Hello,

We sell pool equipment through garden centres and online shops. We want a cordless robot that vacuums the pool floor by itself, for owners who don't want hoses or a floating cable. We expect to sell 100,000 a year. It sits at the cheap end of our range, so cost matters a great deal.

It should clean flat floors of up to 80 m² and 2.5 m deep, going over them about three times on one charge. It has to run for 100 minutes at a rated 30 W and move 7.5 m³ of water an hour. It must catch sand down to 0.2 mm and hold 2 litres of leaves and sand. The owner must be able to empty it without tools, and the dirt must stay inside when it is lifted out.

It lives in chlorinated or salt water of 10 to 35 °C, and on the deck in full sun. The electrics must meet IP68 at 2.5 m. It must stop by itself out of the water, and fingers must not reach the blades of a pump.

Owners will fish it out with the hook of an ordinary 30 mm pool pole. Full of water, it may pull 100 N on whatever it is lifted by. It will also be set down hard on one side, so allow 300 N there. Dry, it should weigh no more than 4 kg. Packed, it must fit a space of 390 x 390 x 220 mm.

We already have an approved wall adapter: 12.6 V, 1.5 A, with an angled 5.5 x 2.1 mm plug that takes up 25 mm in line with the socket. A charge should take no more than 5 hours, with the robot standing on its wheels.

Kind regards

The designer's answer:

**What the pool asks for**

Three passes over 80 m² in 100 minutes, with 200 mm of inlet, need 80 × 3 / (0.2 × 100) = 12 m/min, or 0.2 m/s. At that speed a body 335 wide and 168 high drags with about 0.5 × 1000 × 0.335 × 0.168 × 0.2² = 1.1 N. Moving the robot is easy; moving the water takes the power. The pack needs 30 W × 1.67 h = 50 Wh, and 2.5 m of water presses on the seals with 0.25 bar.

**Letting the pumped water push**

Driven wheels would hold a straighter course. They would also add a gear motor and another wet shaft seal to a cheap product, for a quarter of a watt of useful work. The pumped water has to leave anyway, so I let it leave as a jet at one end of the dome. By estimate it pushes with 3.7 N.

To reverse, one pump could feed a changeover valve. That saves a 225 g motor, but a valve that sticks leaves the robot against a wall. I use two pumps, one for each direction, and run one at a time. A hinged flap over each outlet is lifted by its own jet and falls shut by its weight, so no actuator is needed. The controller changes pumps at a wall.

**A tray, a flat filter and a dome**

Water enters through two slots, each 18 × 100 mm, in the floor of the tray. It rises through a flat cloth before it reaches the pumps. A cartridge 100 mm across would have to be 160 mm long for the same area of cloth, and would take the room of the battery. The flat frame gives about 500 cm² with 180 micron openings and leaves more than 2 litres under it. Flaps of glass-filled PP, which sinks, shut the inlets when suction stops.

The slots lie on opposite sides of the middle, one ahead of the axle and one behind. Together they cover 200 mm, with a strip of 16 mm between them that one pass misses.

**Pumps and their torque**

Each impeller is 44 mm across, has four axial blades and runs with a gap of 0.5 mm in a ring of the pump deck. It sits directly on the shaft of a 555-size motor, so there is no gearbox. At 3,600 rpm it should take 0.044 N m and the two lip seals 0.006 N m. That makes 0.050 N m, exactly the motor's rating, so there is no reserve for worn seals or grit. This stays open: the reworked pumps need a motor with a higher rated torque, or an impeller that asks for less. The motor's own bearings carry the shaft. Five bars across the water way leave gaps under 8 mm, too narrow for a 12 mm test finger. At each intake eight posts on the box's lid, with the ribs and bosses there, do the same. Without them the way in would be 11 mm high, enough for a child's finger.

**One dry box**

Battery, board and both motors share one PC-ABS box that hangs from the dome. Its lid squeezes a 3 mm silicone cord into a groove 2.3 mm deep, which is 23 %. Ten screws hold it, all outside the cord. Each shaft leaves through two lip seals.

Of 30 W, 19 W reaches the shaft and 11 W becomes heat. The motors hang on an aluminium plate of 126 × 92 × 2.5 mm that lies flat on the lid, and the pumps draw their water over the other side. I estimate the motor cans at 29 K and the pack at 15 K over the water. In a pool at 35 °C the pack is then at 50 °C. Such cells may usually discharge up to 60 °C; the supplier's limit and a measured run have to confirm it.

**Keeping it on the floor**

Four steel plates of 120 × 32 × 6 mm weigh 0.72 kg together. Under water they still weigh about 6 N, which is nearly all that the robot weighs there; without them it would hardly sink. At a wall the jet tips the robot with an estimated 0.33 N m. Against that stand 6 N × 146 mm = 0.88 N m over an end roller. The plates lie low in sealed pockets, and two foam floats sit high under the dome, so it sinks upright.

Two 80 mm wheels stand at mid-length and a 36 mm roller at each end. All run free. The roller forks can be set up to 15° askew by hand and are held by a friction ring, so that successive passes differ.

**Lifting it and setting it down**

The handle is PP, which floats, so it stands up in the water where a pole hook can find it. Its pins pull upward against the dome itself, and the keepers below them carry only the handle's weight. The dome's flange pushes up on the rim band, and the band pulls on two latches hinged to the tray. Their lugs bear within 2 mm of the hinge plane, so 50 N a side turns a latch with no more than 0.1 N m.

A side wheel runs on a hollow 12 mm acetal pin set 12 mm deep in the tray. With 300 N at the middle of the tyre, 15 mm from its support, the pin sees 300 × 15 / 130 mm³ = 35 MPa. Acetal yields at about 60. But a robot set down aslant lands on the tyre's outer edge, about 25 mm out, and there the pin sees 58 MPa. That leaves no margin, so a thicker pin or one of steel must be worked out.

**Materials and moulds**

At 100,000 a year moulds pay for themselves, and one moulding can replace several pieces and their screws. Most large outside pieces are ASA, for sun and pool water. Wheel pins, rollers, forks and latches are acetal, because they rub or snap. This asks for even walls, 2.5 mm on the large pieces, and draft on the tall faces. Outside its box the robot is the same after half a turn, so paired pieces need only one mould. Ballast and motor plate are blanked from strip, and the filter cloth is die-cut.

**Wires and charging**

All wires stay in the box, and only the motor leads cross the lid's joint. They are about 200 mm long, so the lid can lie beside the box while they are plugged in. Button, lamp, charge socket and two water probes sit in a raised part of the box's floor, reached from below through a well in the tray. The socket's mouth is 26.5 mm above the ground, which leaves room for the angled plug.

**Assembly and service**

The box is filled and closed, then deck, impellers and hoods go on its lid. The finished unit is screwed up under the dome. The tray gets its screens, ballast, flaps, rollers and wheels; then filter and dome are lowered on and the latches fitted. The owner opens two latches and lifts off dome and filter. A new battery takes a workshop: the unit has to be unscrewed from the dome, and hoods and deck come off before the lid.

**Check against the brief**

- Flow of 7.5 m³/h: missed. I expect 6.4 with a clean filter and about 5.4 with a loaded one. A larger impeller and a wider outlet must be worked out to reach 7.5 within the same 30 W; they may need more room under the dome.
- Running time of 100 minutes: met by calculation, 5.2 Ah × 11.1 V / 30 W = 115 minutes with a new pack. Below 87 % of that capacity, through age or cold, it falls short; how soon has to be worked out from the cells' data.
- 80 m², three passes: to be tested. The course is partly left to chance.
- Sand of 0.2 mm: to be tested. The cloth stops it with 180 microns, but two air vents beside the box let a little water from below past the filter. Each is only 2 × 2 mm; at 8 × 3 mm it would have six times the area. It should still let the air out but draw too little water up the well to lift such sand; both have to be tested.
- 2 litres of dirt: met. About 660 cm² of floor × 45 mm up to the cloth is 3.0 litres; ballast, roller recesses and inlets take less than 0.5.
- Emptying without tools: met, with two latches worked by hand.
- Dirt kept in when lifted: to be tested. Each floor drain has a screen of the same cloth, and over each roller the peg of the steering stop moves in a blind pocket. A slot right through would leave a gap of up to 5 × 3 mm, 31 mm above the tray's inner floor.
- IP68 at 2.5 m: to be tested. The shaft seals are the parts that wear.
- Stopping in air: to be tested; the probes do it.
- Fingers: met at outlets and intakes. The widest gap at an intake runs from a rib of the lid to the shroud, 4 mm across and 6 mm up: √(4² + 6²) = 7.2 mm. From below a finger comes to the intakes only with the dome off, when the probes should also keep the motors still; that is to be tested. What the posts cost in flow has to be measured; the 6.4 m³/h leaves it out.
- Lifting with 100 N: to be tested on the whole chain from handle to tray. The upright handle leaves about 110 mm over the dome for the hook.
- 300 N on one side: not met yet. On the tyre's outer edge the pin comes close to yielding; it must be made stronger, then tested with wheel and tray.
- Mass of 4 kg: estimated at 3.2 kg, to be weighed.
- Packed size: met, 348 × 335 × 194 mm with the handle folded, against 390 × 390 × 220.
- Adapter plug: met, 26.5 mm against 25.
- Charge within 5 hours: to be tested. 5.2 Ah / 1.5 A is 3.5 hours, plus the slow end of the charge. After a run in warm water it also waits until the pack is below 45 °C.
- Chlorine, salt and sun: to be tested.
- Cost: not costed. Pieces, moulds and assembly must be priced before release; please name the target.

The model that follows doesn't have the reworked pumps or the stronger wheel pins yet. Please don't release it before they are in.

design.py (build123d, millimetres) builds the pieces and their assembly, and ends with product, the parts list, where each made piece names the folder of its shop programs. Its other words: bodies: what moves as one, the first standing still; joins: how the copies of a body hold; joints: a tree, each at 0 in the pose drawn; after: joints that move first; holds_by: the pair that keeps a setting, or hand, or load; stops: copies that meet at the end of a range; followers: pushed along until they touch; rolls: how it runs on the floor; cables: drawn only; order: each copy with the way it comes from, and how far; show: about six seconds of the product at work; comes_out: pulls right out; along: threaded on before the wire is fixed; in_place: wound, tied or threaded where it sits; limbs: a latch, tab or flap that bends as part of its piece; yearly: how many are made in a year; spec: the ratings, loads, sizes and flows of such a product; drives: what moves each axis. Part 1 of 3:

FILE: design.py
"""Cordless pool floor cleaner: two jet pumps on a sealed battery box, under a dome that latches onto a wheeled filter tray."""
import functools
import math

from build123d import *


# x is the way of travel, y the wheel axle. Outside its box the robot is the same after half a turn about z, so paired pieces are one piece.
WALL = 2.5
DRAFT = 1.0
FINE_DRAFT = 0.5  # ribs, bosses and bores
BOSS_D, PILOT_D, CLEAR_D = 6.5, 2.35, 3.2  # for 2.9 thread-forming screws
BIG_PILOT_D, BIG_CLEAR_D = 2.8, 3.8  # for 3.5 thread-forming screws

# Plans: half length, half width, radius of the ends, of the sides and of the corners
TRAY_PLAN = (162, 147, 600, 800, 75)
BAND_PLAN = (171, 160, 600, 1500, 75)
DOME_PLAN = (162, 136, 700, 1200, 58)

# Tray
TRAY_BOTTOM, TRAY_TOP, TRAY_DRAFT, TRAY_EDGE_R = 10, 58, 1.2, 5
FLOOR = TRAY_BOTTOM + WALL
CORNER_X, CORNER_Y, CORNER_DEPTH = 95, 99, 3  # the four corners are set back
AXLE_Z = 40
WELL_Y, WELL_R, WELL_FLARE = 140, 42.5, 5  # back wall, radius and flare of a wheel well
FENDER_Y, FENDER_R = 167, 51.5  # face of the ring round a wheel
SOCKET_DEPTH, SEAT_R = 12, 8.5  # a wheel pin's socket behind the well's wall, and the pedestal round it
STUB_D, STUB_END = 7.5, 2  # the screw boss in that socket ends so far outside the wall
SHAFT_OPENING = (136, 98, 14)  # the central well that the sealed box hangs in
INLET_X, INLET_Y, INLET, INLET_TOP = 92, -58, (18, 100), 24
INLET_WALL = 2
INLET_AXIS_X, INLET_AXIS_Z, INLET_OPENS = 108.6, 25.5, 60
INLET_FLAP_LENGTH, INLET_PIN_D, INLET_LUG_TOP = 105, 3, 27.3
INLET_LUGS, INLET_TAIL, INLET_TAIL_Y = (1.6, 8.5), (5.5, 9.5), 30  # lugs beyond each end of the flap; set-back and depth of its tails
INLET_SCREWS = [(INLET_AXIS_X + 5.2, INLET_Y + s * (INLET_FLAP_LENGTH / 2 + INLET_LUGS[1])) for s in (-1, 1)]
SCRAPER_X, SCRAPER_STUDS, FINGER, FINGER_PITCH = 76, (-40, 0, 40), 3, 10
DRAIN_X, DRAIN_Y, DRAIN_FLAP, DRAIN_STUDS = 120, 50, (35, 42, 1.5), (-13, 13)  # stud line, middle, flap
DRAIN_SLOT, DRAIN_SLOTS, DRAIN_PITCH = (20, 7), 4, 9
SCREEN_X, SCREEN, SCREEN_MESH, SCREEN_PEG_Y, SCREEN_PEG_D = 137, (28, 49, 3), (25, 38, 2), 21.7, 2.4  # the screen over each drain
STUD_D, STUD_TAIL = 3, 10  # pull-through studs of scrapers and drain flaps
BALLAST, BALLAST_R, BALLAST_Y = (120, 32, 6), 4, 96  # two plates a side sink it and hold it down against the jet
BALLAST_TOP, COVER, COVER_LAP = FLOOR + 2 * BALLAST[2], 2, 1.6  # each pair is sealed in under a welded cover
COVER_RELIEF, CRUSH_RIB, CRUSH_PITCH = 0.8, (1.6, 8), (80, 16)  # room in the cover for thick plates; its four crush ribs
ROLLER_X, ROLLER_D, ROLLER_WIDTH, ROLLER_PIN_D = 146, 36, 16, 4
TUNNEL_X, TUNNEL_HALF, TUNNEL_TOP, TUNNEL_R = 123, 21, 41, 12  # the arched recess of a roller
STEM_D, STEM_SEAT, STEM_TOP, STEER = 8, 40, 50, 15
PEG_R, PEG_D, PEG_ARC = 9.4, 2.6, 10  # the fork's stop peg: radius, width and half angle
STEM_SQUEEZED = 1.2  # height of the 1.5 friction ring as fitted
COLLAR, COLLAR_KEY = (12.5, 2), (1.8, 1.5)  # diameter and thickness; width and depth of its key

# Filter
FILTER_TOP, MESH = TRAY_TOP + 3, 0.5
FILTER_WINDOW, FILTER_RING, MESH_LAP = (296, 246, 60), (152, 114, 20), 6

# Rim band and latches
BAND_BOTTOM, BAND_TOP, BAND_DRAFT, BAND_EDGE_R = 44, 78, 1.5, 4
ARCH_R, ARCH_BLEND, ARCH_OPENING_R = 64, 20, 47
BAND_SCREWS = [(sx * x, sy * y) for x, y in ((86, 149), (140, 126)) for sx in (-1, 1) for sy in (-1, 1)]
SILL_Z, SILL_WINDOW = 92.2, (40, 4.6)
LATCH_Y, LATCH_Z, LATCH_HALF, LATCH_OPENS = 163.7, 43, 3.3, 27  # hinge axis, half depth, swing
LATCH_FOOT, LATCH_SHOULDER, LATCH_DROP = (60, 79.5), 68, 4.5
LATCH_PIN_D, LATCH_PIN_LENGTH = 3, 30
LUG_X, LUG_WIDTH = 13.5, 10  # a latch's two lugs, and the ledges of the band that they bear on
HEEL_X, HEEL = 65, (8, 9, 3)  # a latch's two heels: width, reach behind the hinge, thickness
STOP_Z = LATCH_Z + HEEL[1] * math.sin(math.radians(LATCH_OPENS)) - (LATCH_DROP - HEEL[2]) * math.cos(math.radians(LATCH_OPENS))
STOP, STOP_END = (8, 3), HEEL_X + HEEL[0] / 2 + 0.5  # the tray's shelves that the heels meet: depth and thickness
STOP_NOTCH = (STOP_END + 2, STOP_Z + STOP[1] + 2)  # half width and top of the band's notch for them

# Dome
DOME_FOOT, DOME_DRAFT = FILTER_TOP, 3
CROWN_Z, RIDGE_R, CROSS_R = 164.5, 208, 303  # height, and radii of the crown along and across
SHOULDER_Y, SHOULDER_DROP, CORNER_LIFT = 135, 30, 140
STRIP_PLAN, STRIP_RISE, STRIP_WALL = (131, 52, 400, 640, 7), 3.5, 3
SEAM_Y, SEAM = 58, (1.6, 0.9)
PANEL, PANEL_SEAT, PANEL_WALL = (101, 83, 3), 2.3, 1.8
PANEL_Z, HOOK_X, HOOK_WIDTH, PANEL_CATCH_Z = 156, 30, 5.6, 152
VENT_X, VENT_D, VENT_PITCH, VENT_COUNT = 55, 2.5, 6.5, 12
CROWN_VENT = (12, 2.5)  # a slit at each side of the panel lets the last air out
OUTLET_X, OUTLET_HALF = (72, 122), 17
SLOT, SLOT_Y, SLOT_FLOOR = (78, 15), 86, 136.5
PIVOT_Z, PIVOT_D, PIVOT_LENGTH, PIVOT_RIB_Y = 145, 6, 24, 68
KEEPER_Z, KEEPER_Y, KEEPER_PITCH = 140, 70.5, 21
HANGERS, HANGER_TOP = [(x, y) for x in (-45, 45) for y in (-71, 71)], 139

# Handle: outlines as for the plans, about a point above the pivot
HANDLE_OUTER, HANDLE_INNER, HANDLE_WAIST = (135, 92.5, 125, 700, 50), (90, 82.5, 105, 250, 38), 45
HANDLE_RECESS = (132, 88.5, 122, 700, 47)  # it leaves a flange of 3 over the grip and 4 down the legs
HANDLE_DEPTH, HANDLE_WEB, HANDLE_RIB_TOP, HANDLE_RIB_PITCH = 15, 3, 6, 31.5
HANDLE_FOOT_Y, HANDLE_FOOT_TOP, HANDLE_FOLDS = 79.5, 19, 76.7

# Wheels, measured outward from the back wall of the well
WHEEL_D, TYRE_SPAN, RIM_R, RIM_SPAN = 2 * AXLE_Z, (2, 27), (34, 36.5), (3.5, 25.5)
WEB_SPAN, SPOKES, SPOKE_WIDTH, SPOKE_TOP = (14, 16.3), 6, 8, 24.5
SPOKE_PATH = [(8, 7), (21, 0), (36, 0)]
HUB_R, HUB_TOP, CAP_D, CAP_LEG = (10.8, 13), 25.3, 25, (9.2, 10.3, 5)
WHEEL_PIN_D, WHEEL_PIN_HEAD, WHEEL_PIN_WEB = 12, 16.6, STUB_END + 2.6
BARB = 0.6

# Sealed box
BOX_BOTTOM, BOX_FLOOR, BOX_TOP, LID_TOP = 18, 21, 104, 107
BOX_LOW, BOX_HIGH, BOX_FLANGE = (128, 90, 10), (139, 105, 14), (161, 127, 23)
GASKET_PATH, GASKET_D, GROOVE = (142, 108, 15.5), 3, (3.8, 2.3)
LID_SCREWS = [(x, y) for x in (-76.5, 76.5) for y in (-24, 24)] + [(x, y) for x in (-53, 0, 53) for y in (-59.5, 59.5)]
LID_RIB_TOP = 112
SHELF_Y, SHELF_Z = 22, 32  # beyond this y the floor is raised, so that the adapter's angled plug has 26 of room over the ground
SHELF_TOP = SHELF_Z + BOX_FLOOR - BOX_BOTTOM
WELL_VENT = (2, 2)  # width and height of the two flutes that let the air out of the tray's well; larger ones would draw sand past the filter
BATTERY, BATTERY_Y, BATTERY_Z, CRADLE_HEIGHT = (38, 56, 70), -9, 24, 28  # six 18650 cells, 3S2P
ROW_Y = 31  # button, probes, lamp and charge port stand in a row on the shelf
BUTTON_AT, LAMP_AT, STRAP_AT, JACK_AT = (-37, ROW_Y), (-8, ROW_Y), (16, ROW_Y), (37, ROW_Y)
PROBES, LAMP_TOP = [(-19, ROW_Y), (3, ROW_Y)], SHELF_Z + 9
JACK_FLANGE, JACK_NECK, JACK_NOSE = (8.5, 2), (4.5, 3.6), (5.2, 5.5)  # radius, and how far each stands out from the shelf
STRAP = 1.5  # thickness of the port plug's strap and walls
MOTOR_PLATE, MOTOR_PLATE_R, PLATE_SCREWS = (126, 92, 2.5), 9, [(x, y) for x in (-40, 40) for y in (-28, 28)]
BOARD, BOARD_Y, BOARD_Z, BOARD_HOLES = (112, 27, 1.6), 34, 66, [(x, y) for x in (-52, 52) for y in (-9.5, 3)]
BOARD_RESTS, POST_D, POST_CORE = (-31, 3, 31), 7, (3.2, 54.5)  # ribs under the board's plugs; its posts, and diameter and top of their cores

# Pumps
PUMP_X = 40
MOTOR_D, MOTOR_LENGTH, MOTOR_PILOT_D, MOTOR_HOLES = 36, 57, 13, 25  # can and face of a 555 motor
MOTOR_FACE = BOX_TOP - MOTOR_PLATE[2]
SHAFT_D, SHAFT_FLAT, SHAFT_TOP = 5, 4.5, 134
SEAL, SEAL_SEAT = (12, 4), 108.5  # lip seal 5 x 12 x 4
PILOT_TOP, HEAD_POCKET, PLATE_PILOT = BOX_TOP + 2.4, (6.2, 2.8), 8  # room in the lid for the motors' pilots and screw heads; depth of the plate screws' holes
DECK_Z, DECK_TOP = 121, 123
DECK_RIM, RIM_PLAY = (2, 4), 0.15  # the rim that each hood stands in: thickness and height
DECK_RIB, DECK_RIB_Y, DECK_FOOT_X = 1.5, 14, (73, 79)  # two ribs under each outlet stand on the lid
IMPELLER_D, HUB_END, HUB_DEPTH, HUB_BOSS_D = 44, 2, 14, 9  # the boss on the shaft: its end wall, depth and diameter
HUB_D, HUB_SPAN, HUB_WALL = 17, (-15.7, -6), 1.8  # the drum round it; heights count from the shaft's end
BLADES, BLADE_WRAP, BLADE_Z, BLADE_RAKE = 4, 66, -14.7, 1.6  # the leading edge starts at BLADE_Z, and is so much higher at the tip
BLADE_SECTIONS = [0, 0.04, 0.15, 0.3, 0.5, 0.7, 0.85, 0.96, 1]  # shares of the way from leading to trailing edge
ROOT_PITCH, TIP_PITCH = (26, 60), (18, 32)  # at the leading and at the trailing edge
BLADE_THICKNESS, BLADE_EDGE = (1.3, 1.1), 0.5  # at root and tip; at both edges
TIP_GAP, SHROUD_SPAN, SHROUD_WALL, BELL_R = 0.5, (118, 127), 2, 2.5  # the ring round the blades, and its rounded inlet
GUARD_AT, GUARD_BAR, GUARD_BARS, GUARD_PITCH = (75, 4), (5, 2, 19.5), 5, 9.5  # bars that keep fingers from the impeller
INTAKE_POST_D, INTAKE_POSTS = 2.4, [(PUMP_X + sx * x, sy * y) for x, y in ((10, 24.5), (17, 20.3)) for sx in (-1, 1) for sy in (-1, 1)]  # posts on the lid that do so at the intake
VOLUTE_R, HOOD_WALL, HOOD_TOP = 34, 2, 147.5
VOLUTE_SHOULDER, VOLUTE_WAIST_X = (85, 30), 93  # one side of the hood stands out and the other draws in, so that the swirling water leaves straight
EAR_Y, EAR_WIDTH = 42, 12
HOOD_EARS = [(PUMP_X, s * EAR_Y) for s in (1, -1)]
CHANNEL_END, CHANNEL_HALF, LIP_X, LIP_HALF = OUTLET_X[1] - 2.4, 15.8, (72.9, 75.4), 15.5
HINGE_TROUGH = (7, 4.3)  # the outlet flap's pins lie in a trough across the hood: its width, and its depth under the hood's top
FLAP_X, FLAP_Z, FLAP_EDGE, FLAP_PIN_D, FLAP_OPENS = 79, 146.7, 80.9, 3.5, 60
FLOAT, FLOAT_Y = (110, 20, 21), 71

BOTH = (Rot(0, 0, 0), Rot(0, 0, 180))


# ---------------------------------------------------------------- planes and sketches

def level(z):
    return Plane.XY.offset(z)


def flank(y):
    """The upright plane y from the middle on the -y side; it looks outward."""
    return Plane.XZ.offset(y)


def paired(spots):
    """The spots, and the same after half a turn about z."""
    return [*spots, *((-x, -y) for x, y in spots)]


def discs(plane, spots, d):
    with BuildSketch(plane) as sketch:
        with Locations(*spots):
            Circle(d / 2)
    return sketch.sketch


def panes(plane, spots, width, height, radius=0, grow=0):
    """Rectangles, with round corners if a radius is given, grown all round by grow."""
    with BuildSketch(plane) as sketch:
        with Locations(*spots):
            if radius:
                RectangleRounded(width + 2 * grow, height + 2 * grow, radius + grow)
            else:
                Rectangle(width + 2 * grow, height + 2 * grow)
    return sketch.sketch


def pane(plane, width, height, radius=0, grow=0):
    return panes(plane, [(0, 0)], width, height, radius, grow)


def oval(plane, sizes, inset=0):
    """A rounded rectangle with bowed ends and sides: eight tangent arcs."""
    a, b, r_end, r_side, r_corner = (size - inset for size in sizes)
    end, side = Vector(a - r_end, 0), Vector(0, b - r_side)
    span, reach_end, reach_side = (side - end).length, r_end - r_corner, r_side - r_corner
    along = (reach_end ** 2 - reach_side ** 2 + span ** 2) / (2 * span)
    way = (side - end).normalized()
    corner = end + way * along + Vector(-way.Y, way.X) * math.sqrt(reach_end ** 2 - along ** 2)
    p, q = end + (corner - end).normalized() * r_end, side + (corner - side).normalized() * r_side
    m = corner + ((p + q) / 2 - corner).normalized() * r_corner
    with BuildSketch(plane) as sketch:
        with BuildLine():
            for s in (1, -1):
                ThreePointArc((s * p.X, -p.Y), (s * a, 0), (s * p.X, p.Y))
                ThreePointArc((-q.X, s * q.Y), (0, s * b), (q.X, s * q.Y))
                for t in (1, -1):
                    ThreePointArc(*((s * v.X, t * v.Y) for v in (p, m, q)))
        make_face()
    return sketch.sketch


def stroke(plane, path, width, copies=1, start=0):
    """Bands of a width along a path, repeated round the origin."""
    band = Face(Wire(path.edges()).offset_2d(width / 2))
    with BuildSketch(plane) as sketch:
        with PolarLocations(0, copies, start):
            add(band)
    return sketch.sketch


def turned(points):
    """A solid of revolution about z through (radius, z) points."""
    with BuildPart() as body:
        with BuildSketch(Plane.XZ):
            Polygon(*points, align=None)
        revolve(axis=Axis.Z)
    return body.part


def slope(angle):
    return math.tan(math.radians(angle))


# ---------------------------------------------------------------- the skin

def crown_height(x, y):
    along = RIDGE_R - math.sqrt(RIDGE_R ** 2 - x ** 2)
    across = y ** 2 / (2 * CROSS_R) + SHOULDER_DROP * abs(y / SHOULDER_Y) ** 7
    return CROWN_Z - along - across + along * across / CORNER_LIFT


@functools.cache
def crown(rise=0.0):
    """All that lies under the dome's top surface, which is moved outward by rise."""
    def spot(x, y):
        normal = Vector(crown_height(x - 0.5, y) - crown_height(x + 0.5, y), crown_height(x, y - 0.5) - crown_height(x, y + 0.5), 1)
        return Vector(x, y, crown_height(x, y)) + normal.normalized() * rise
    steps = [math.sin(k / 8) / math.sin(1) for k in range(-8, 9)]
    sections = [[spot((DOME_PLAN[0] + 12) * u, (DOME_PLAN[1] + 8) * v) for v in steps] for u in steps]
    return Solid.extrude(Face.make_surface_from_array_of_points(sections, tol=0.01, min_deg=3, max_deg=5), (0, 0, -200))


@functools.cache
def dome_body(depth=0.0):
    """The dome with its raised strip, as a solid, depth under its outer surface."""
    with BuildPart() as strip:
        extrude(oval(level(100), STRIP_PLAN, depth), amount=80, taper=DOME_DRAFT)
        add(crown(STRIP_RISE - depth * STRIP_WALL / WALL), mode=Mode.INTERSECT)
        if not depth:
            fillet(strip.faces().sort_by(Axis.Z)[-1].edges(), 2.5)
    with BuildPart() as body:
        below = 2 * depth
        extrude(oval(level(DOME_FOOT - below), DOME_PLAN, depth - below * slope(DOME_DRAFT)), amount=120, taper=DOME_DRAFT)
        add(crown(-depth), mode=Mode.INTERSECT)
        add(strip.part)
    return body.part


@functools.cache
def tray_body(depth=0.0):
    """The tray's bowl with its set-back corners, as a solid, depth under its outer surface."""
    def bowl(inset):
        with BuildPart() as solid:
            top = TRAY_TOP + depth
            extrude(oval(level(top), TRAY_PLAN, inset - depth * slope(TRAY_DRAFT)), amount=TRAY_BOTTOM + depth - top, taper=TRAY_DRAFT)
            fillet(solid.faces().sort_by(Axis.Z)[0].edges(), TRAY_EDGE_R - depth)
        return solid.part
    with BuildPart() as corners:
        spots = [(sx * (CORNER_X + 50), sy * (CORNER_Y + 50)) for sx in (-1, 1) for sy in (-1, 1)]
        extrude(panes(level(0), spots, 100, 100, grow=depth), amount=70, taper=2)
        add(bowl(depth + CORNER_DEPTH), mode=Mode.SUBTRACT)
    with BuildPart() as body:
        add(bowl(depth))
        add(corners.part, mode=Mode.SUBTRACT)
    return body.part


@functools.cache
def band_body(depth=0.0):
    """The rim band with its two arches, as a solid, depth under its outer surface."""
    with BuildPart() as body:
        extrude(oval(level(BAND_BOTTOM - depth), BAND_PLAN, depth * (1 - slope(BAND_DRAFT))), amount=70, taper=BAND_DRAFT)
        with BuildSketch(Plane.XZ) as side:
            Rectangle(400, 2 * (BAND_TOP - depth))
            with Locations((0, AXLE_Z)):
                Circle(ARCH_R - depth)
            fillet(side.vertices().group_by(Axis.Y)[-1].filter_by_position(Axis.X, -100, 100), ARCH_BLEND + depth)
        extrude(amount=200, both=True, mode=Mode.INTERSECT)
        rim = body.edges().filter_by(lambda e: e.bounding_box().min.Z > BAND_TOP - depth - 0.1)
        fillet(rim.filter_by(lambda e: abs((e @ 0).X - (e @ 1).X) > 0.01 or abs((e @ 0).X) > 100), BAND_EDGE_R - depth)
    return body.part


def well_outline(y, grow=0):
    """A wheel well seen from the side: round above the axle, flared below."""
    with BuildSketch(flank(y)) as sketch:
        with BuildLine():
            r = WELL_R + grow
            ThreePointArc((-r, AXLE_Z), (0, AXLE_Z + r), (r, AXLE_Z))
            Polyline((r, AXLE_Z), (r + WELL_FLARE, 0), (-r - WELL_FLARE, 0), (-r, AXLE_Z))
        make_face()
    return sketch.sketch


def tunnel(grow=0):
    """The arched recess of the +x roller, open below and at the end."""
    with BuildPart() as solid:
        extrude(panes(level(0), [(TUNNEL_X + 29, 0)], 60, 2 * TUNNEL_HALF + 2, grow=grow), amount=TUNNEL_TOP + grow, taper=3)
        fillet(solid.faces().sort_by(Axis.Z)[-1].edges().filter_by(Axis.X), TUNNEL_R + grow)
    return solid.part


def wheel_well():
    with BuildPart() as solid:
        extrude(well_outline(WELL_Y), amount=40, taper=-DRAFT)
    return solid.part


def axle_seat(inset=0):
    """The pedestal that holds the -y wheel pin, as a solid, inset under its surface."""
    r = SEAT_R - inset
    with BuildPart() as seat:
        with BuildSketch(flank(WELL_Y)):
            with BuildLine():
                ThreePointArc((-r, AXLE_Z), (0, AXLE_Z + r), (r, AXLE_Z))
                Polyline((r, AXLE_Z), (r + 1, 0), (-r - 1, 0), (-r, AXLE_Z))
            make_face()
        extrude(amount=-SOCKET_DEPTH - 5)
        split(bisect_by=Plane((0, SOCKET_DEPTH + WALL - inset - WELL_Y, AXLE_Z + SEAT_R), z_dir=(0, -1, -slope(DRAFT))))
    return seat.part


def axle_hollow():
    """The socket of the -y wheel pin round its screw boss, and the pocket that cores the pedestal out below it."""
    wall, bottom = Plane((0, -WELL_Y, AXLE_Z), z_dir=(0, -1, 0)), -SOCKET_DEPTH
    with BuildPart() as hollow:
        with BuildSketch(flank(WELL_Y)):
            Polygon((WALL - SEAT_R, AXLE_Z), (WALL - SEAT_R - 1, 0), (SEAT_R + 1 - WALL, 0), (SEAT_R - WALL, AXLE_Z), align=None)
            with Locations((0, AXLE_Z + 1)):
                Rectangle(2 * SEAT_R, 2 * SEAT_R + 2, mode=Mode.SUBTRACT)
        extrude(amount=bottom, taper=DRAFT)
        r = WHEEL_PIN_D / 2
        add(wall * turned([(0, bottom), (r - 0.22, bottom), (r - 0.1, -0.5), (r + 0.3, 0), (0, 0)]))
    return hollow.part


def tray_hood():
    """The hood over the -y wheel, its face ring, the lugs for the latch pins, and the shelves that stop the open latch."""
    with BuildPart() as ring:
        with BuildSketch(flank(FENDER_Y)):
            with Locations((0, AXLE_Z)):
                Circle(FENDER_R)
        extrude(amount=-4)
        split(bisect_by=Plane((0, 3 - FENDER_Y, AXLE_Z), z_dir=(0, -1, -slope(DRAFT))))
    with BuildPart() as hood:
        extrude(well_outline(WELL_Y, WALL + 0.5), amount=FENDER_Y - WELL_Y)
        add(ring.part)
        split(bisect_by=level(AXLE_Z))
        lugs = [(s * (LATCH_FOOT[0] - 8.4), -LATCH_Y) for s in (-1, 1)]
        extrude(panes(level(AXLE_Z), lugs, 16, 2 * LATCH_HALF), amount=2 * (LATCH_Z - AXLE_Z), taper=DRAFT)
        # each shelf reaches from a foot on the hood over a heel, and a cheek ties it to the lug
        y, start = LATCH_HALF + 0.5 + STOP[0] / 2 - LATCH_Y, WELL_R + 1
        extrude(panes(level(STOP_Z), [(s * (start + STOP_END) / 2, y) for s in (-1, 1)], STOP_END - start, STOP[0]), amount=STOP[1], taper=DRAFT)
        extrude(panes(level(STOP_Z), [(s * (start + 1.2), y - 0.5) for s in (-1, 1)], 2.4, STOP[0] + 1), amount=AXLE_Z - STOP_Z, taper=FINE_DRAFT)
        extrude(panes(level(STOP_Z), [(s * (LATCH_FOOT[0] - 2.3), y - 0.5) for s in (-1, 1)], 3.4, STOP[0] + 1), amount=AXLE_Z - STOP_Z, taper=DRAFT)
    return hood.part


def well_wall():
    """The wall that shuts the -y wheel well off from the dirt chamber."""
    with BuildPart() as wall:
        extrude(well_outline(WELL_Y - 5, WALL + 0.5), amount=20)
        split(bisect_by=Plane((0, WALL - WELL_Y, TRAY_TOP), z_dir=(0, -1, -slope(DRAFT))))
        with BuildPart(mode=Mode.INTERSECT):
            add(tray_body(WALL / 2))
            extrude(panes(level(AXLE_Z), [(0, 2 - WELL_Y)], 120, 6), amount=60)
    return wall.part


def peg_outline(plane, half_angle, width):
    """A curved band behind a fork's stem."""
    with BuildLine() as path:
        CenterArc((0, 0), PEG_R, 180 - half_angle, 2 * half_angle)
    return stroke(plane, path.line, width)


def drain_slots():
    return [(SCREEN_X, s * DRAIN_Y + DRAIN_PITCH * (k - (DRAIN_SLOTS - 1) / 2)) for s in (-1, 1) for k in range(DRAIN_SLOTS)]


def stud_holes():
    return [(SCRAPER_X, INLET_Y + y) for y in SCRAPER_STUDS] + [(DRAIN_X, s * DRAIN_Y + y) for s in (-1, 1) for y in DRAIN_STUDS]


@functools.cache
def make_tray():
    inlets, rollers = paired([(INLET_X, INLET_Y)]), paired([(ROLLER_X, 0)])
    with BuildPart() as tray:
        add(tray_body())
        add(tray_body(WALL), mode=Mode.SUBTRACT)
        # wheel wells, each with a pedestal, its gusset and a socket for the wheel pin
        with BuildPart(mode=Mode.PRIVATE) as seat:
            extrude(panes(level(AXLE_Z), [(0, (SOCKET_DEPTH + WALL) / 2 - WELL_Y)], 2, SOCKET_DEPTH), amount=TRAY_TOP - 1 - AXLE_Z, taper=FINE_DRAFT)
            split(bisect_by=Plane((0, WALL + 2 - WELL_Y, TRAY_TOP - 1), z_dir=(0, -1, -1)))
            add(axle_seat())
            split(bisect_by=level(FLOOR - 1))
        with Locations(*BOTH):
            add(well_wall())
            add(seat.part)
            add(tray_hood())
            add(wheel_well(), mode=Mode.SUBTRACT)
            add(axle_hollow(), mode=Mode.SUBTRACT)
        for y in (-1, 1):
            wall = Plane((0, y * WELL_Y, AXLE_Z), z_dir=(0, y, 0))
            extrude(discs(wall.offset(-SOCKET_DEPTH), [(0, 0)], STUB_D), amount=SOCKET_DEPTH + STUB_END, taper=FINE_DRAFT)
            extrude(discs(wall.offset(STUB_END), [(0, 0)], BIG_PILOT_D), amount=-12.5, taper=FINE_DRAFT, mode=Mode.SUBTRACT)
            for x in (-1, 1):
                lug = Plane((x * LATCH_FOOT[0], y * LATCH_Y, LATCH_Z), z_dir=(-x, 0, 0))
                extrude(discs(lug, [(0, 0)], LATCH_PIN_D - 0.05), amount=11.5, mode=Mode.SUBTRACT)
        # roller recesses, each with a bearing for the fork's stem and a blind pocket for its stop peg
        with Locations(*BOTH):
            add(tunnel(WALL) & tray_body(WALL / 2))
            add(tunnel(), mode=Mode.SUBTRACT)
        extrude(discs(level(TUNNEL_TOP + 1), rollers, STEM_D + 4.8), amount=STEM_TOP - STEM_SQUEEZED - TUNNEL_TOP - 1, taper=DRAFT)
        extrude(discs(level(STEM_SEAT), rollers, STEM_D + 4.6), amount=2)
        extrude(discs(level(STEM_SEAT), rollers, STEM_D + 0.3), amount=12, taper=FINE_DRAFT, mode=Mode.SUBTRACT)
        swing = PEG_ARC + STEER - math.degrees(0.2 / PEG_R)
        slot = peg_outline(Plane((ROLLER_X, 0, TUNNEL_TOP - 2)), swing, PEG_D + 0.4)
        roof = peg_outline(Plane((ROLLER_X, 0, TUNNEL_TOP + 2)), swing, PEG_D + 4.4)  # it stands 2 over the pocket and round it
        for place in BOTH:
            extrude(place * roof, amount=3, taper=DRAFT)
            extrude(place * slot, amount=5, mode=Mode.SUBTRACT)
        # central well and inlet chimneys
        extrude(pane(level(TRAY_TOP), *SHAFT_OPENING, grow=WALL), amount=FLOOR - 1 - TRAY_TOP, taper=-DRAFT)
        extrude(pane(level(TRAY_TOP), *SHAFT_OPENING), amount=-TRAY_TOP, taper=-DRAFT, mode=Mode.SUBTRACT)
        extrude(panes(level(INLET_TOP), inlets, *INLET, 2, grow=INLET_WALL), amount=FLOOR - 1 - INLET_TOP, taper=-DRAFT)
        extrude(panes(level(INLET_TOP), inlets, *INLET, 2), amount=-INLET_TOP, taper=-DRAFT, mode=Mode.SUBTRACT)
        # notched lugs for the inlet flaps' pins, and bosses for the screws whose flanges shut the outer notches
        lugs = paired([(INLET_AXIS_X + 0.5, INLET_Y + s * (INLET_FLAP_LENGTH / 2 + y)) for s in (-1, 1) for y in INLET_LUGS])
        extrude(panes(level(INLET_LUG_TOP), lugs, 9, 2.2), amount=FLOOR - 1 - INLET_LUG_TOP, taper=-FINE_DRAFT)
        extrude(discs(level(INLET_LUG_TOP), paired(INLET_SCREWS), BOSS_D), amount=FLOOR - 1 - INLET_LUG_TOP, taper=-FINE_DRAFT)
        extrude(discs(level(INLET_LUG_TOP), paired(INLET_SCREWS), PILOT_D), amount=FLOOR - INLET_LUG_TOP, taper=FINE_DRAFT, mode=Mode.SUBTRACT)
        notches = paired([(INLET_AXIS_X, INLET_Y)])
        extrude(panes(level(INLET_TOP - 0.1), notches, INLET_PIN_D + 0.3, INLET_FLAP_LENGTH + 2 * INLET_LUGS[1] + 4), amount=5, taper=-DRAFT, mode=Mode.SUBTRACT)
        # pockets for the ballast, stepped for their covers
        pockets, plate = paired([(0, BALLAST_Y)]), (*BALLAST[:2], BALLAST_R)
        extrude(panes(level(BALLAST_TOP + COVER), pockets, *plate, grow=COVER_LAP + 1.3), amount=FLOOR - 1 - BALLAST_TOP - COVER, taper=-FINE_DRAFT)
        extrude(panes(level(FLOOR), pockets, *plate, grow=0.3), amount=2 * BALLAST[2] + COVER, taper=-FINE_DRAFT, mode=Mode.SUBTRACT)
        extrude(panes(level(BALLAST_TOP), pockets, *plate, grow=COVER_LAP + 0.1), amount=COVER, taper=-FINE_DRAFT, mode=Mode.SUBTRACT)
        # drain slots, pegs for their screens, and countersunk holes for the rubber studs
        extrude(panes(level(TRAY_BOTTOM), paired(drain_slots()), *DRAIN_SLOT, 2), amount=WALL, mode=Mode.SUBTRACT)
        pegs = paired([(SCREEN_X, s * DRAIN_Y + t * SCREEN_PEG_Y) for s in (-1, 1) for t in (-1, 1)])
        extrude(discs(level(FLOOR), pegs, SCREEN_PEG_D), amount=WALL, taper=3)
        with Locations(*paired(stud_holes())):
            r = STUD_D / 2 + 0.05
            add(turned([(0, TRAY_BOTTOM), (r + 0.5, TRAY_BOTTOM), (r, TRAY_BOTTOM + 0.7), (r, FLOOR), (0, FLOOR)]), mode=Mode.SUBTRACT)
    return tray.part


def sill_ledges():
    """Two ledges that carry the -y sill out to the latch's hinge plane, so that the tray's weight can't swing the latch open."""
    root = BAND_PLAN[1] - WALL
    with BuildPart() as ledges:
        extrude(panes(flank(root), [(s * LUG_X, SILL_Z - 1.5) for s in (-1, 1)], LUG_WIDTH - 1, 3), amount=LATCH_Y - root, taper=FINE_DRAFT)
        split(bisect_by=Plane((0, -LATCH_Y, SILL_Z - 1.3), z_dir=(0, 1, 3)))
    return ledges.part


@functools.cache
def make_rim_band():
    with BuildPart() as band:
        add(band_body())
        add(band_body(WALL), mode=Mode.SUBTRACT)
        extrude(oval(level(DOME_FOOT), DOME_PLAN, -0.3), amount=60, taper=DOME_DRAFT, mode=Mode.SUBTRACT)
        # openings over the wheels, and the windows that the latches reach through
        extrude(discs(Plane.XZ, [(0, AXLE_Z)], 2 * ARCH_OPENING_R), amount=200, both=True, mode=Mode.SUBTRACT)
        with BuildSketch(Plane.XZ):  # notches for the latches' heels and their stops
            with Locations((0, STOP_NOTCH[1])):
                Trapezoid(2 * STOP_NOTCH[0] + 1, 10, 87, align=(Align.CENTER, Align.MAX))
        extrude(amount=200, both=True, mode=Mode.SUBTRACT)
        for place in BOTH:
            add(place * sill_ledges())
            window = panes(flank(BAND_PLAN[1] - 5), [(0, SILL_Z + SILL_WINDOW[1] / 2)], *SILL_WINDOW)
            extrude(place * window, amount=10, mode=Mode.SUBTRACT)
        # bosses for the screws that hold it on the dome's flange
        extrude(discs(level(BAND_TOP - WALL + 0.5), BAND_SCREWS, BOSS_D), amount=DOME_FOOT + 2 * WALL - BAND_TOP - 0.5, taper=FINE_DRAFT)
        extrude(discs(level(DOME_FOOT + WALL), BAND_SCREWS, PILOT_D), amount=12, taper=FINE_DRAFT, mode=Mode.SUBTRACT)
    return band.part


def slot_pocket(grow=0):
    """The two pockets that the handle's legs swing in."""
    with BuildPart() as pockets:
        extrude(panes(level(SLOT_FLOOR - grow), paired([(0, SLOT_Y)]), *SLOT, 1, grow=grow), amount=40, taper=-DRAFT if not grow else -FINE_DRAFT)
    return pockets.part


def panel_hooks(outward=0):
    return [(sx * HOOK_X, sy * (PANEL[1] / 2 + outward)) for sx in (-1, 1) for sy in (-1, 1)]


KEEPER_SCREWS = paired([(s * KEEPER_PITCH / 2, KEEPER_Y) for s in (-1, 1)])


@functools.cache
def make_dome():
    with BuildPart() as fittings:  # what hangs under the crown
        add(slot_pocket(WALL))
        extrude(discs(level(HANGER_TOP), HANGERS, BOSS_D + 0.5), amount=30, taper=-FINE_DRAFT)
        extrude(discs(level(KEEPER_Z), KEEPER_SCREWS, BOSS_D), amount=30, taper=-FINE_DRAFT)
        extrude(panes(level(KEEPER_Z), paired([(0, PIVOT_RIB_Y + 1)]), KEEPER_PITCH, 2), amount=30, taper=-FINE_DRAFT)
        add(crown(-1.2), mode=Mode.INTERSECT)
    with BuildPart() as catches:  # ledges for the panel's hooks
        extrude(panes(level(PANEL_CATCH_Z), panel_hooks(1.45), 6, 2), amount=20, taper=-FINE_DRAFT)
        add(crown(PANEL_SEAT - 1), mode=Mode.INTERSECT)
    with BuildPart() as recess:
        extrude(pane(level(150), *PANEL, grow=0.3), amount=30)
        add(crown(PANEL_SEAT), mode=Mode.SUBTRACT)
    with BuildPart() as seams:
        extrude(panes(level(DOME_FOOT + 10), paired([(0, SEAM_Y)]), 340, SEAM[0]), amount=100)
        add(crown(-SEAM[1]), mode=Mode.SUBTRACT)
    with BuildPart() as dome:
        add(dome_body())
        # flange under the rim band, cut back at the wheels
        with BuildSketch(level(DOME_FOOT)):
            add(oval(Plane.XY, BAND_PLAN, 4))
            add(panes(Plane.XY, paired([(0, DOME_PLAN[1] + 18)]), 2 * ARCH_R, 40), mode=Mode.SUBTRACT)
        extrude(amount=WALL)
        add(dome_body(WALL), mode=Mode.SUBTRACT)
        add([fittings.part, catches.part])
        add(slot_pocket(), mode=Mode.SUBTRACT)
        add(recess.part, mode=Mode.SUBTRACT)
        add(seams.part, mode=Mode.SUBTRACT)
        # jet outlets, air vents, and slots for the panel's hooks
        with BuildSketch(level(110)):
            add(panes(Plane.XY, paired([(sum(OUTLET_X) / 2, 0)]), OUTLET_X[1] - OUTLET_X[0], 2 * OUTLET_HALF, 1))
            with Locations(*paired([(VENT_X, 0)])):
                with GridLocations(0, VENT_PITCH, 1, VENT_COUNT):
                    Circle(VENT_D / 2)
            add(panes(Plane.XY, paired([(0, (PANEL[1] + CROWN_VENT[1]) / 2)]), *CROWN_VENT, 0.5))
            add(panes(Plane.XY, panel_hooks(-1.1), HOOK_WIDTH + 1, 2.6))
        extrude(amount=70, mode=Mode.SUBTRACT)
        # notches that the handle's pins bear in
        with BuildSketch(flank(PIVOT_RIB_Y - 1), mode=Mode.PRIVATE) as notch:
            with Locations((0, PIVOT_Z)):
                Circle(PIVOT_D / 2 + 0.15)
                Trapezoid(PIVOT_D + 0.9, 14, 90 - math.degrees(math.atan(0.3 / 14)), align=(Align.CENTER, Align.MAX))
        for place in BOTH:
            extrude(place * notch.sketch, amount=SLOT_Y - SLOT[1] / 2 - PIVOT_RIB_Y + 2, mode=Mode.SUBTRACT)
        extrude(discs(level(HANGER_TOP), HANGERS, PILOT_D), amount=8, taper=FINE_DRAFT, mode=Mode.SUBTRACT)
        extrude(discs(level(KEEPER_Z), KEEPER_SCREWS, PILOT_D), amount=12, taper=FINE_DRAFT, mode=Mode.SUBTRACT)
        extrude(discs(level(DOME_FOOT), BAND_SCREWS, CLEAR_D), amount=WALL, mode=Mode.SUBTRACT)
    return dome.part


@functools.cache
def make_top_panel():
    with BuildPart() as panel:
        extrude(pane(level(PANEL_Z), *PANEL, grow=0.1), amount=15, taper=DRAFT)
        add(crown(PANEL_SEAT + 0.05), mode=Mode.SUBTRACT)
        add(crown(PANEL_SEAT + PANEL_WALL), mode=Mode.INTERSECT)
        # four hooks that snap under the dome
        for x, y in panel_hooks():
            s, root = int(math.copysign(1, y)), crown_height(x, y) + PANEL_SEAT + 0.9 - PANEL_CATCH_Z
            section = ((-1.2, root), (-0.9, -2.1), (0.2, -2.1), (0.45 + BARB, -0.5), (0.45 + BARB, -0.05), (0.2, -0.05), (-0.06, root))
            with BuildPart():
                with BuildSketch(Plane.YZ.offset(x)):
                    Polygon(*[(y + s * u, PANEL_CATCH_Z + v) for u, v in section][::s], align=None)
                extrude(amount=HOOK_WIDTH, both=True)
                extrude(panes(level(PANEL_CATCH_Z + root), [(x, y)], HOOK_WIDTH, 6), amount=-root - 3, taper=DRAFT, mode=Mode.INTERSECT)
    return panel.part


def handle_outline(x, sizes, inset=0, bottom=-HANDLE_DEPTH / 2):
    """An arch with straight legs, in the handle's plane, x from its middle."""
    with BuildSketch(Plane.YZ.offset(x)) as sketch:
        with Locations(Location((0, HANDLE_WAIST), 90)):
            add(oval(Plane.XY, sizes, inset))
        with Locations((0, HANDLE_WAIST)):
            Rectangle(400, 400, align=(Align.CENTER, Align.MIN), mode=Mode.INTERSECT)
            Rectangle(2 * (sizes[1] - inset), HANDLE_WAIST - bottom, align=(Align.CENTER, Align.MAX))
    return sketch.sketch


@functools.cache
def make_handle():
    """About its pivot. An I section: outer flange, web with slanting ribs, inner flange."""
    half, leg = HANDLE_DEPTH / 2, HANDLE_OUTER[1]
    with BuildPart() as handle:
        extrude(handle_outline(0, HANDLE_OUTER, bottom=-half - 1), amount=half, taper=DRAFT)
        with BuildSketch(Plane.YZ) as opening:
            add(Plane.YZ.to_local_coords(handle_outline(0, HANDLE_INNER, bottom=HANDLE_FOOT_TOP + 1)))
            Polygon((-HANDLE_INNER[1], HANDLE_FOOT_TOP + 1), (-HANDLE_FOOT_Y, HANDLE_FOOT_TOP), (-HANDLE_FOOT_Y, -20), (HANDLE_FOOT_Y, -20),
                    (HANDLE_FOOT_Y, HANDLE_FOOT_TOP), (HANDLE_INNER[1], HANDLE_FOOT_TOP + 1), align=None)
        extrude(amount=half, taper=-DRAFT, mode=Mode.SUBTRACT)
        extrude(handle_outline(half, HANDLE_RECESS, 0, HANDLE_FOOT_TOP), amount=HANDLE_RIB_TOP - half, taper=DRAFT, mode=Mode.SUBTRACT)
        with BuildSketch(Plane.YZ.offset(HANDLE_RIB_TOP)):
            add(Plane.YZ.to_local_coords(handle_outline(0, HANDLE_RECESS, 0.2, HANDLE_FOOT_TOP + 0.3)))
            add(Plane.YZ.to_local_coords(handle_outline(0, HANDLE_INNER, -2)), mode=Mode.SUBTRACT)
            with Locations(*[Location((9 + k * HANDLE_RIB_PITCH, HANDLE_WAIST + HANDLE_INNER[0]), 45) for k in range(-3, 6)]):
                Rectangle(400, 2, mode=Mode.SUBTRACT)
        extrude(amount=HANDLE_WEB / 2 - HANDLE_RIB_TOP, taper=DRAFT, mode=Mode.SUBTRACT)
        feet = [(s * (leg + HANDLE_FOOT_Y) / 2, (HANDLE_FOOT_TOP + 3.2) / 2) for s in (-1, 1)]
        extrude(panes(Plane.YZ.offset(half), feet, 8, HANDLE_FOOT_TOP - 7.2), amount=HANDLE_WEB / 2 - half, taper=DRAFT, mode=Mode.SUBTRACT)
        mirror(about=Plane.YZ)
        # round feet, bored for the pivot pins
        with BuildSketch(Plane.XZ):
            Rectangle(2 * HANDLE_DEPTH, HANDLE_DEPTH, align=(Align.CENTER, Align.MAX))
            Circle(half, mode=Mode.SUBTRACT)
            Circle(PIVOT_D / 2 - 0.04)
        extrude(amount=leg + 1, both=True, mode=Mode.SUBTRACT)
    return handle.part


def latch_outline(y, inset=0):
    """The latch seen from outside, about its hinge."""
    top = BAND_TOP - LATCH_Z
    with BuildSketch(flank(y)) as sketch:
        with Locations((0, AXLE_Z - LATCH_Z)):
            Circle(ARCH_R)
        with Locations((0, -LATCH_DROP)):
            Rectangle(200, 100, align=(Align.CENTER, Align.MAX), mode=Mode.SUBTRACT)
        Polygon((-LATCH_FOOT[1], -LATCH_DROP), (LATCH_FOOT[1], -LATCH_DROP), (LATCH_SHOULDER, top), (-LATCH_SHOULDER, top), align=None)
        shoulders = sketch.vertices().filter_by_position(Axis.Y, top - 0.1, top + 0.1)
        fillet(shoulders.filter_by(lambda v: abs(v.X) < LATCH_SHOULDER - 1), ARCH_BLEND)
        fillet(sketch.vertices().filter_by(lambda v: abs(abs(v.X) - LATCH_SHOULDER) < 0.1), 3)
        if inset:
            offset(amount=-inset)
    return sketch.sketch


LUG_Z = SILL_Z + 0.05 - LATCH_Z
TONGUE, TONGUE_Z = (10, 1.0), SILL_Z - LATCH_Z  # it lies on the sill
SILL_BACK = LATCH_Y - BAND_PLAN[1] + (SILL_Z - BAND_BOTTOM) * slope(BAND_DRAFT) + WALL


@functools.cache
def make_latch():
    """About its hinge: a bail that closes over the wheel. Two lugs hold the band's ledges down, and a tongue snaps behind its sill."""
    back = WALL - LATCH_HALF
    with BuildPart() as latch:
        extrude(latch_outline(-LATCH_HALF), amount=2 * LATCH_HALF, taper=DRAFT)
        fillet(latch.faces().sort_by(Axis.Y)[0].edges().filter_by(lambda e: e.center().Z > 0), 1.2)
        with BuildPart(mode=Mode.SUBTRACT):
            extrude(latch_outline(-LATCH_HALF, 2), amount=LATCH_HALF - back, taper=DRAFT)
            split(bisect_by=Plane((0, 0, LATCH_HALF), z_dir=(0, slope(DRAFT), 1)))
        # an inner flange, and a rib over each lug, stiffen the bail
        with BuildSketch(flank(-back)):
            with Locations((0, AXLE_Z - LATCH_Z)):
                Circle(FENDER_R + 2.3)
                Circle(FENDER_R - 1, mode=Mode.SUBTRACT)
            Rectangle(2 * LUG_X + LUG_WIDTH + 4, 200, mode=Mode.SUBTRACT)
            Rectangle(200, 200, align=(Align.CENTER, Align.MAX), mode=Mode.SUBTRACT)
            with Locations(*[(s * LUG_X, LUG_Z + 1.5) for s in (-1, 1)]):
                Rectangle(1.5, 7.5, align=(Align.CENTER, Align.MIN))
        extrude(amount=back - LATCH_HALF, taper=FINE_DRAFT)
        with BuildSketch(flank(LATCH_HALF)):
            with Locations((0, AXLE_Z - LATCH_Z)):
                Circle(FENDER_R + 0.8)
            Rectangle(2 * LATCH_FOOT[0], 10)
        extrude(amount=-2 * LATCH_HALF, taper=DRAFT, mode=Mode.SUBTRACT)
        # a slit under the tongue, through which the mould forms its barb
        extrude(panes(flank(LATCH_HALF), [(0, TONGUE_Z - 0.75)], TONGUE[0] + 0.2, 2), amount=-WALL, taper=DRAFT, mode=Mode.SUBTRACT)
        # lugs that bear within 2 of the hinge plane, with a lead-in that draws the sill down if it stands high, and the tongue
        section = ((back - 0.5, 0), (2, 0.03), (3.5, 0.4), (SILL_BACK, 0.45), (SILL_BACK + 1.2, 1.5), (SILL_BACK + 1.2, 2.7), (back - 0.5, 2.8))
        with BuildPart():
            with BuildSketch(Plane.YZ):
                Polygon(*[(y, LUG_Z + z) for y, z in section], align=None)
            extrude(amount=LUG_X + LUG_WIDTH, both=True)
            extrude(panes(flank(0.5 - back), [(s * LUG_X, LUG_Z) for s in (-1, 1)], LUG_WIDTH, 8), amount=-15, taper=FINE_DRAFT, mode=Mode.INTERSECT)
        section = ((back - 0.5, 0.22), (SILL_BACK + 0.02, 0), (SILL_BACK + 0.5, -0.7), (SILL_BACK + 1, -0.7), (SILL_BACK + 2.6, 0.3), (SILL_BACK + 2.6, TONGUE[1]), (back - 0.5, TONGUE[1] + 0.3))
        with BuildPart():
            with BuildSketch(Plane.YZ):
                Polygon(*[(y, TONGUE_Z + z) for y, z in section], align=None)
            extrude(amount=TONGUE[0], both=True)
            extrude(panes(flank(0.5 - back), [(0, TONGUE_Z)], TONGUE[0], 6), amount=-15, taper=DRAFT, mode=Mode.INTERSECT)
        # heels that stop under the tray's shelves when it is open, with the shell on or off
        extrude(panes(flank(-LATCH_HALF), [(s * HEEL_X, HEEL[2] / 2 - LATCH_DROP) for s in (-1, 1)], HEEL[0], HEEL[2]), amount=LATCH_HALF - HEEL[1], taper=FINE_DRAFT)
        for s in (-1, 1):
            extrude(discs(Plane.YZ.offset(s * (LATCH_FOOT[0] - 1)), [(0, 0)], LATCH_PIN_D + 0.2), amount=s * 22, taper=-FINE_DRAFT, mode=Mode.SUBTRACT)
            extrude(discs(Plane.YZ.offset(s * (LATCH_FOOT[1] - 0.5)), [(0, 0)], 5.4), amount=s * 5, mode=Mode.SUBTRACT)
    return latch.part


def spoke_core():
    """The line along which a spoke is cored out from behind."""
    with BuildLine() as core:
        FilletPolyline((14.3, 3.6), SPOKE_PATH[1], (RIM_R[0] - 3.5, 0), radius=10)
    return core.line


@functools.cache
def make_wheel():
    """About its axis, z outward from the back wall of the well."""
    (inner, outer), (low, high), (web_low, web_high) = RIM_R, RIM_SPAN, WEB_SPAN
    with BuildLine() as spoke:
        FilletPolyline(*SPOKE_PATH, radius=10)
    with BuildPart() as wheel:
        for k in range(SPOKES):
            extrude(stroke(level(web_high), spoke.line, SPOKE_WIDTH, 1, k * 360 / SPOKES), amount=SPOKE_TOP - web_high, taper=DRAFT)
        extrude(stroke(level(web_high), spoke.line, 2, SPOKES, 180 / SPOKES), amount=3)
        Cylinder(inner + 1, 60, mode=Mode.INTERSECT)
        bore = WHEEL_PIN_D / 2 + 0.2
        add(turned([(bore - 0.15, 0.4), (bore + 1.8, 0.4), (bore + 2, web_low), (inner - 0.2, web_low), (inner, low), (outer - 0.2, low), (outer, web_low),
                    (outer - 0.2, high), (inner, high), (inner - 0.2, web_high), (HUB_R[1] + 0.2, web_high), (HUB_R[1], HUB_TOP), (bore, HUB_TOP), (bore, web_high)]))
        extrude(discs(level(web_high), [(0, 0)], 2 * HUB_R[0] - 0.2), amount=10, taper=-FINE_DRAFT, mode=Mode.SUBTRACT)
        extrude(stroke(level(web_low), spoke_core(), SPOKE_WIDTH - 4.2, SPOKES), amount=SPOKE_TOP - 2.2 - web_low, taper=DRAFT, mode=Mode.SUBTRACT)
        extrude(panes(level(web_low), paired([(CAP_LEG[1] - 0.9, 0)]), 2, CAP_LEG[2] + 0.4), amount=web_high - web_low, mode=Mode.SUBTRACT)
    return wheel.part


@functools.cache
def make_tyre():
    """Moulded over the wheel's rim."""
    (low, high), r, lip = TYRE_SPAN, WHEEL_D / 2, RIM_R[0] + 0.5
    with BuildPart() as tyre:
        with BuildSketch(Plane.XZ) as section:
            with BuildLine():
                ThreePointArc((r - 0.9, low), (r, (low + high) / 2), (r - 0.9, high))
                Polyline((r - 0.9, high), (lip, high), (lip, low), (r - 0.9, low))
            make_face()
            fillet(section.vertices().group_by(Axis.X)[-1], 2.8)
        revolve(axis=Axis.Z)
        add(turned([(0, RIM_SPAN[0]), (RIM_R[1] - 0.2, RIM_SPAN[0]), (RIM_R[1], WEB_SPAN[0]), (RIM_R[1] - 0.2, RIM_SPAN[1]), (0, RIM_SPAN[1])]), mode=Mode.SUBTRACT)
    return tyre.part


@functools.cache
def make_hub_cap():
    """Its seat on z = 0; two legs snap through the wheel's web, and their broken edges let go when it is prised off with a blade."""
    catch = WEB_SPAN[0] - HUB_TOP - 0.05
    with BuildPart() as cap:
        extrude(discs(level(0), [(0, 0)], CAP_D), amount=2.2, taper=2)
        fillet(cap.faces().sort_by(Axis.Z)[-1].edges(), 1.2)
        add(turned([(9.2, 0), (9.3, -2), (HUB_R[0] - 0.3, -2), (HUB_R[0] - 0.15, 0)]))
        legs = paired([((CAP_LEG[0] + CAP_LEG[1]) / 2, 0)])
        extrude(panes(level(0), legs, CAP_LEG[1] - CAP_LEG[0] + 0.1, CAP_LEG[2]), amount=catch - 2.7, taper=FINE_DRAFT)
        for s in (1, -1):
            with BuildSketch(Plane.XZ):
                Polygon(*[(s * (CAP_LEG[1] + u), catch + v) for u, v in ((-0.5, -2.7), (-0.1, -2.7), (0.1 + BARB, -0.9), (0.1 + BARB, -0.2), (BARB - 0.1, 0), (-0.5, 0))][::s], align=None)
            extrude(amount=CAP_LEG[2] / 2 - 0.3, both=True)
    return cap.part


@functools.cache
def make_roller():
    half, r, bore = ROLLER_WIDTH / 2, ROLLER_D / 2, ROLLER_PIN_D / 2 + 0.15
    with BuildPart() as roller:
        with BuildSketch(Plane.XZ) as section:
            with BuildLine():
                ThreePointArc((r - 1.2, -half), (r, 0), (r - 1.2, half))
                Polyline((r - 1.2, half), (r - 3.1, half), (r - 3.3, 1.2), (bore + 2.3, 1.2), (bore + 2.1, half), (bore, half),
                         (bore, -half), (bore + 2.1, -half), (bore + 2.3, -1.2), (r - 3.3, -1.2), (r - 3.1, -half), (r - 1.2, -half))
            make_face()
            fillet(section.vertices().group_by(Axis.X)[-1], 1)
        revolve(axis=Axis.Z)
    return roller.part


FORK_BRIDGE, FORK_CHEEK_Y, FORK_LENGTH = 19, 10, 24  # above the roller's axis; middle of a cheek

@functools.cache
def make_roller_fork():
    """About the roller's axis."""
    seat, top = STEM_SEAT - ROLLER_D / 2, STEM_TOP - ROLLER_D / 2
    with BuildPart() as fork:
        extrude(panes(level(FORK_BRIDGE), paired([(0, FORK_CHEEK_Y)]), 20, 3.3), amount=-26, taper=FINE_DRAFT)
        with BuildSketch(Plane.XZ):
            Circle(5.5)
            Polygon((-5.4, -1), (5.4, -1), (8.5, FORK_BRIDGE), (-8.5, FORK_BRIDGE), align=None)
        extrude(amount=20, both=True, mode=Mode.INTERSECT)
        extrude(pane(level(FORK_BRIDGE), FORK_LENGTH, 2 * FORK_CHEEK_Y + 3.3, 3.5), amount=seat - FORK_BRIDGE, taper=DRAFT)
        fillet(fork.faces().sort_by(Axis.Z)[-1].edges(), 1.2)
        # stem with the slot for its collar, and stop peg
        extrude(discs(level(seat), [(0, 0)], STEM_D), amount=top - seat, taper=FINE_DRAFT)
        extrude(peg_outline(level(seat), PEG_ARC, PEG_D), amount=3.5, taper=FINE_DRAFT)
        extrude(discs(level(top), [(0, 0)], BIG_PILOT_D), amount=-11.7, taper=FINE_DRAFT, mode=Mode.SUBTRACT)
        extrude(pane(level(top), STEM_D + 2, COLLAR_KEY[0] + 0.1), amount=-COLLAR_KEY[1] - 0.2, taper=FINE_DRAFT, mode=Mode.SUBTRACT)
        extrude(discs(Plane.XZ, [(0, 0)], ROLLER_PIN_D - 0.08), amount=20, both=True, mode=Mode.SUBTRACT)
    return fork.part


@functools.cache
def make_outlet_flap():
    """About its hinge. It lies flush in the strip, and the jet lifts it."""
    with BuildPart() as flap:
        start, end = FLAP_EDGE - FLAP_X, OUTLET_X[1] - 2 - FLAP_X
        lean = 26 * slope(DRAFT)
        extrude(panes(level(-21), [((start - lean + end) / 2, 0)], end - start + lean, 2 * OUTLET_HALF - 0.6, 1), amount=30, taper=DRAFT)
        with Locations((-FLAP_X, 0, -FLAP_Z)):
            add(crown(STRIP_RISE - STRIP_WALL), mode=Mode.SUBTRACT)
            add(crown(STRIP_RISE), mode=Mode.INTERSECT)
        # hinge bar and its web
        with BuildSketch(Plane.XZ):
            Polygon((0, -1.5), (1, -1.5), (4.2, 1.8), (start + 0.05, 3), (start - 0.3, 0), (0, 0), align=None)
        extrude(amount=CHANNEL_HALF - 0.8, both=True)
        extrude(discs(Plane.XZ, [(0, 0)], FLAP_PIN_D), amount=OUTLET_HALF + 2, both=True)
    return flap.part


def volute(z, grow=0):
    """The plan of a pump's water way, about the impeller's axis."""
    def tangent(point, s):
        return (point.normalized() * VOLUTE_R).rotate(Axis.Z, s * math.degrees(math.acos(VOLUTE_R / point.length)))
    shoulder = Vector(VOLUTE_SHOULDER) - Vector(PUMP_X, 0)
    left, right = (Vector(CHANNEL_END - PUMP_X, s * (CHANNEL_HALF + 0.5)) for s in (1, -1))
    waist = Vector(VOLUTE_WAIST_X - PUMP_X, right.Y)
    with BuildSketch(level(z)) as sketch:
        with BuildLine():
            sides = Polyline(tangent(waist, -1), waist, right, left, shoulder, tangent(shoulder, 1))
            ThreePointArc(sides @ 1, (-VOLUTE_R, 0), sides @ 0)
        make_face()
        fillet([sketch.vertices().sort_by_distance(bend)[0] for bend in (shoulder, waist)], 30)
        fillet(sketch.vertices().group_by(Axis.X)[-1], 1)
        if grow:
            offset(amount=grow)
    return sketch.sketch


def hood_ears(z, grow=0):
    """The strip across a hood that its two screws pass through, about the impeller's axis."""
    return pane(level(z), EAR_WIDTH, 2 * EAR_Y + EAR_WIDTH, 5, grow)


@functools.cache
def make_pump_hood():
    """About the impeller's axis, its rim on z = 0: the water way, the window that the flap shuts, and the lip that shows behind the flap and stops it."""
    roof, hinge = HOOD_TOP - DECK_TOP, FLAP_X - PUMP_X
    ears = [(x - PUMP_X, y) for x, y in HOOD_EARS]
    with BuildPart() as lip:
        extrude(panes(level(roof - 1), [(sum(LIP_X) / 2 - PUMP_X, 0)], LIP_X[1] - LIP_X[0], 2 * LIP_HALF), amount=15, taper=FINE_DRAFT)
        with Locations((-PUMP_X, 0, -DECK_TOP)):
            add(crown(STRIP_RISE + 0.2), mode=Mode.INTERSECT)
    with BuildPart() as way:
        extrude(volute(0), amount=roof - HOOD_WALL, taper=DRAFT)
        with Locations((-PUMP_X, 0, -DECK_TOP)):
            add(crown(STRIP_RISE - STRIP_WALL - HOOD_WALL), mode=Mode.INTERSECT)
        trough = [(hinge, s * (LIP_HALF - 1 + VOLUTE_R / 2)) for s in (-1, 1)]
        extrude(panes(level(roof - HINGE_TROUGH[1]), trough, HINGE_TROUGH[0], VOLUTE_R), amount=HINGE_TROUGH[1], taper=-DRAFT, mode=Mode.SUBTRACT)
        window = (hinge - FLAP_PIN_D / 2 - 0.55, CHANNEL_END - PUMP_X)
        extrude(panes(level(0), [(sum(window) / 2, 0)], window[1] - window[0], 2 * CHANNEL_HALF), amount=roof + 5, taper=DRAFT)
    with BuildPart() as hood:
        extrude(volute(0, HOOD_WALL), amount=roof + 0.6, taper=DRAFT)
        extrude(panes(level(roof), [(hinge - 54, 0)], 100, 100), amount=5, mode=Mode.SUBTRACT)
        with Locations((-PUMP_X, 0, -DECK_TOP)):
            add(crown(STRIP_RISE - STRIP_WALL - 0.08), mode=Mode.INTERSECT)
        extrude(hood_ears(0), amount=HOOD_WALL)
        add(way.part, mode=Mode.SUBTRACT)
        add(lip.part)
        with BuildSketch(Plane.XZ):
            with Locations((hinge, FLAP_Z - DECK_TOP)):
                Circle(FLAP_PIN_D / 2 + 0.15)
                Rectangle(FLAP_PIN_D + 0.3, 5, align=(Align.CENTER, Align.MIN))
        extrude(amount=EAR_Y, both=True, mode=Mode.SUBTRACT)
        extrude(discs(level(0), ears, CLEAR_D), amount=HOOD_WALL, mode=Mode.SUBTRACT)
    return hood.part


# ---------------------------------------------------------------- tray fittings and filter

@functools.cache
def make_wheel_pin():
    """A hollow headed pin that the wheel runs on. Its shank sits in the tray's socket, and a screw draws its web onto the boss there."""
    r, bore, foot, top = WHEEL_PIN_D / 2, STUB_D / 2 + 0.1, 0.2 - SOCKET_DEPTH, WHEEL_PIN_HEAD + 2
    with BuildPart() as pin:
        with BuildSketch(Plane.XZ):
            Polygon((bore + 0.4, foot), (r - 0.6, foot), (r - 0.26, foot + 0.4), (r, WHEEL_PIN_HEAD), (r + 1.8, WHEEL_PIN_HEAD), (r + 1.8, top), (3.7, top),
                    (3.55, WHEEL_PIN_WEB), (BIG_CLEAR_D / 2, WHEEL_PIN_WEB), (BIG_CLEAR_D / 2, STUB_END), (bore - 0.13, STUB_END), (bore, foot + 0.4), align=None)
        revolve(axis=Axis.Z)
    return pin.part


@functools.cache
def make_fork_collar():
    """Keyed to the top of a fork's stem, it presses the friction ring onto the tray; its underside on z = 0."""
    with BuildPart() as collar:
        extrude(discs(level(0), [(0, 0)], COLLAR[0]), amount=COLLAR[1], taper=DRAFT)
        extrude(pane(level(0), STEM_D - 0.6, COLLAR_KEY[0]), amount=-COLLAR_KEY[1], taper=DRAFT)
        extrude(discs(level(COLLAR[1]), [(0, 0)], BIG_CLEAR_D), amount=-COLLAR[1] - COLLAR_KEY[1], taper=-FINE_DRAFT, mode=Mode.SUBTRACT)
    return collar.part


@functools.cache
def make_handle_keeper():
    """The lower half of a handle pin's bearing; the top of its plate on z = 0."""
    with BuildPart() as keeper:
        extrude(pane(level(0), KEEPER_PITCH + 8, 8.6, 3), amount=-WALL)
        extrude(pane(level(0), PIVOT_D, 8.6), amount=PIVOT_Z - PIVOT_D / 2 - 0.15 - KEEPER_Z, taper=DRAFT)
        extrude(discs(level(0), paired([(KEEPER_PITCH / 2, 0)]), CLEAR_D), amount=-WALL, mode=Mode.SUBTRACT)
    return keeper.part
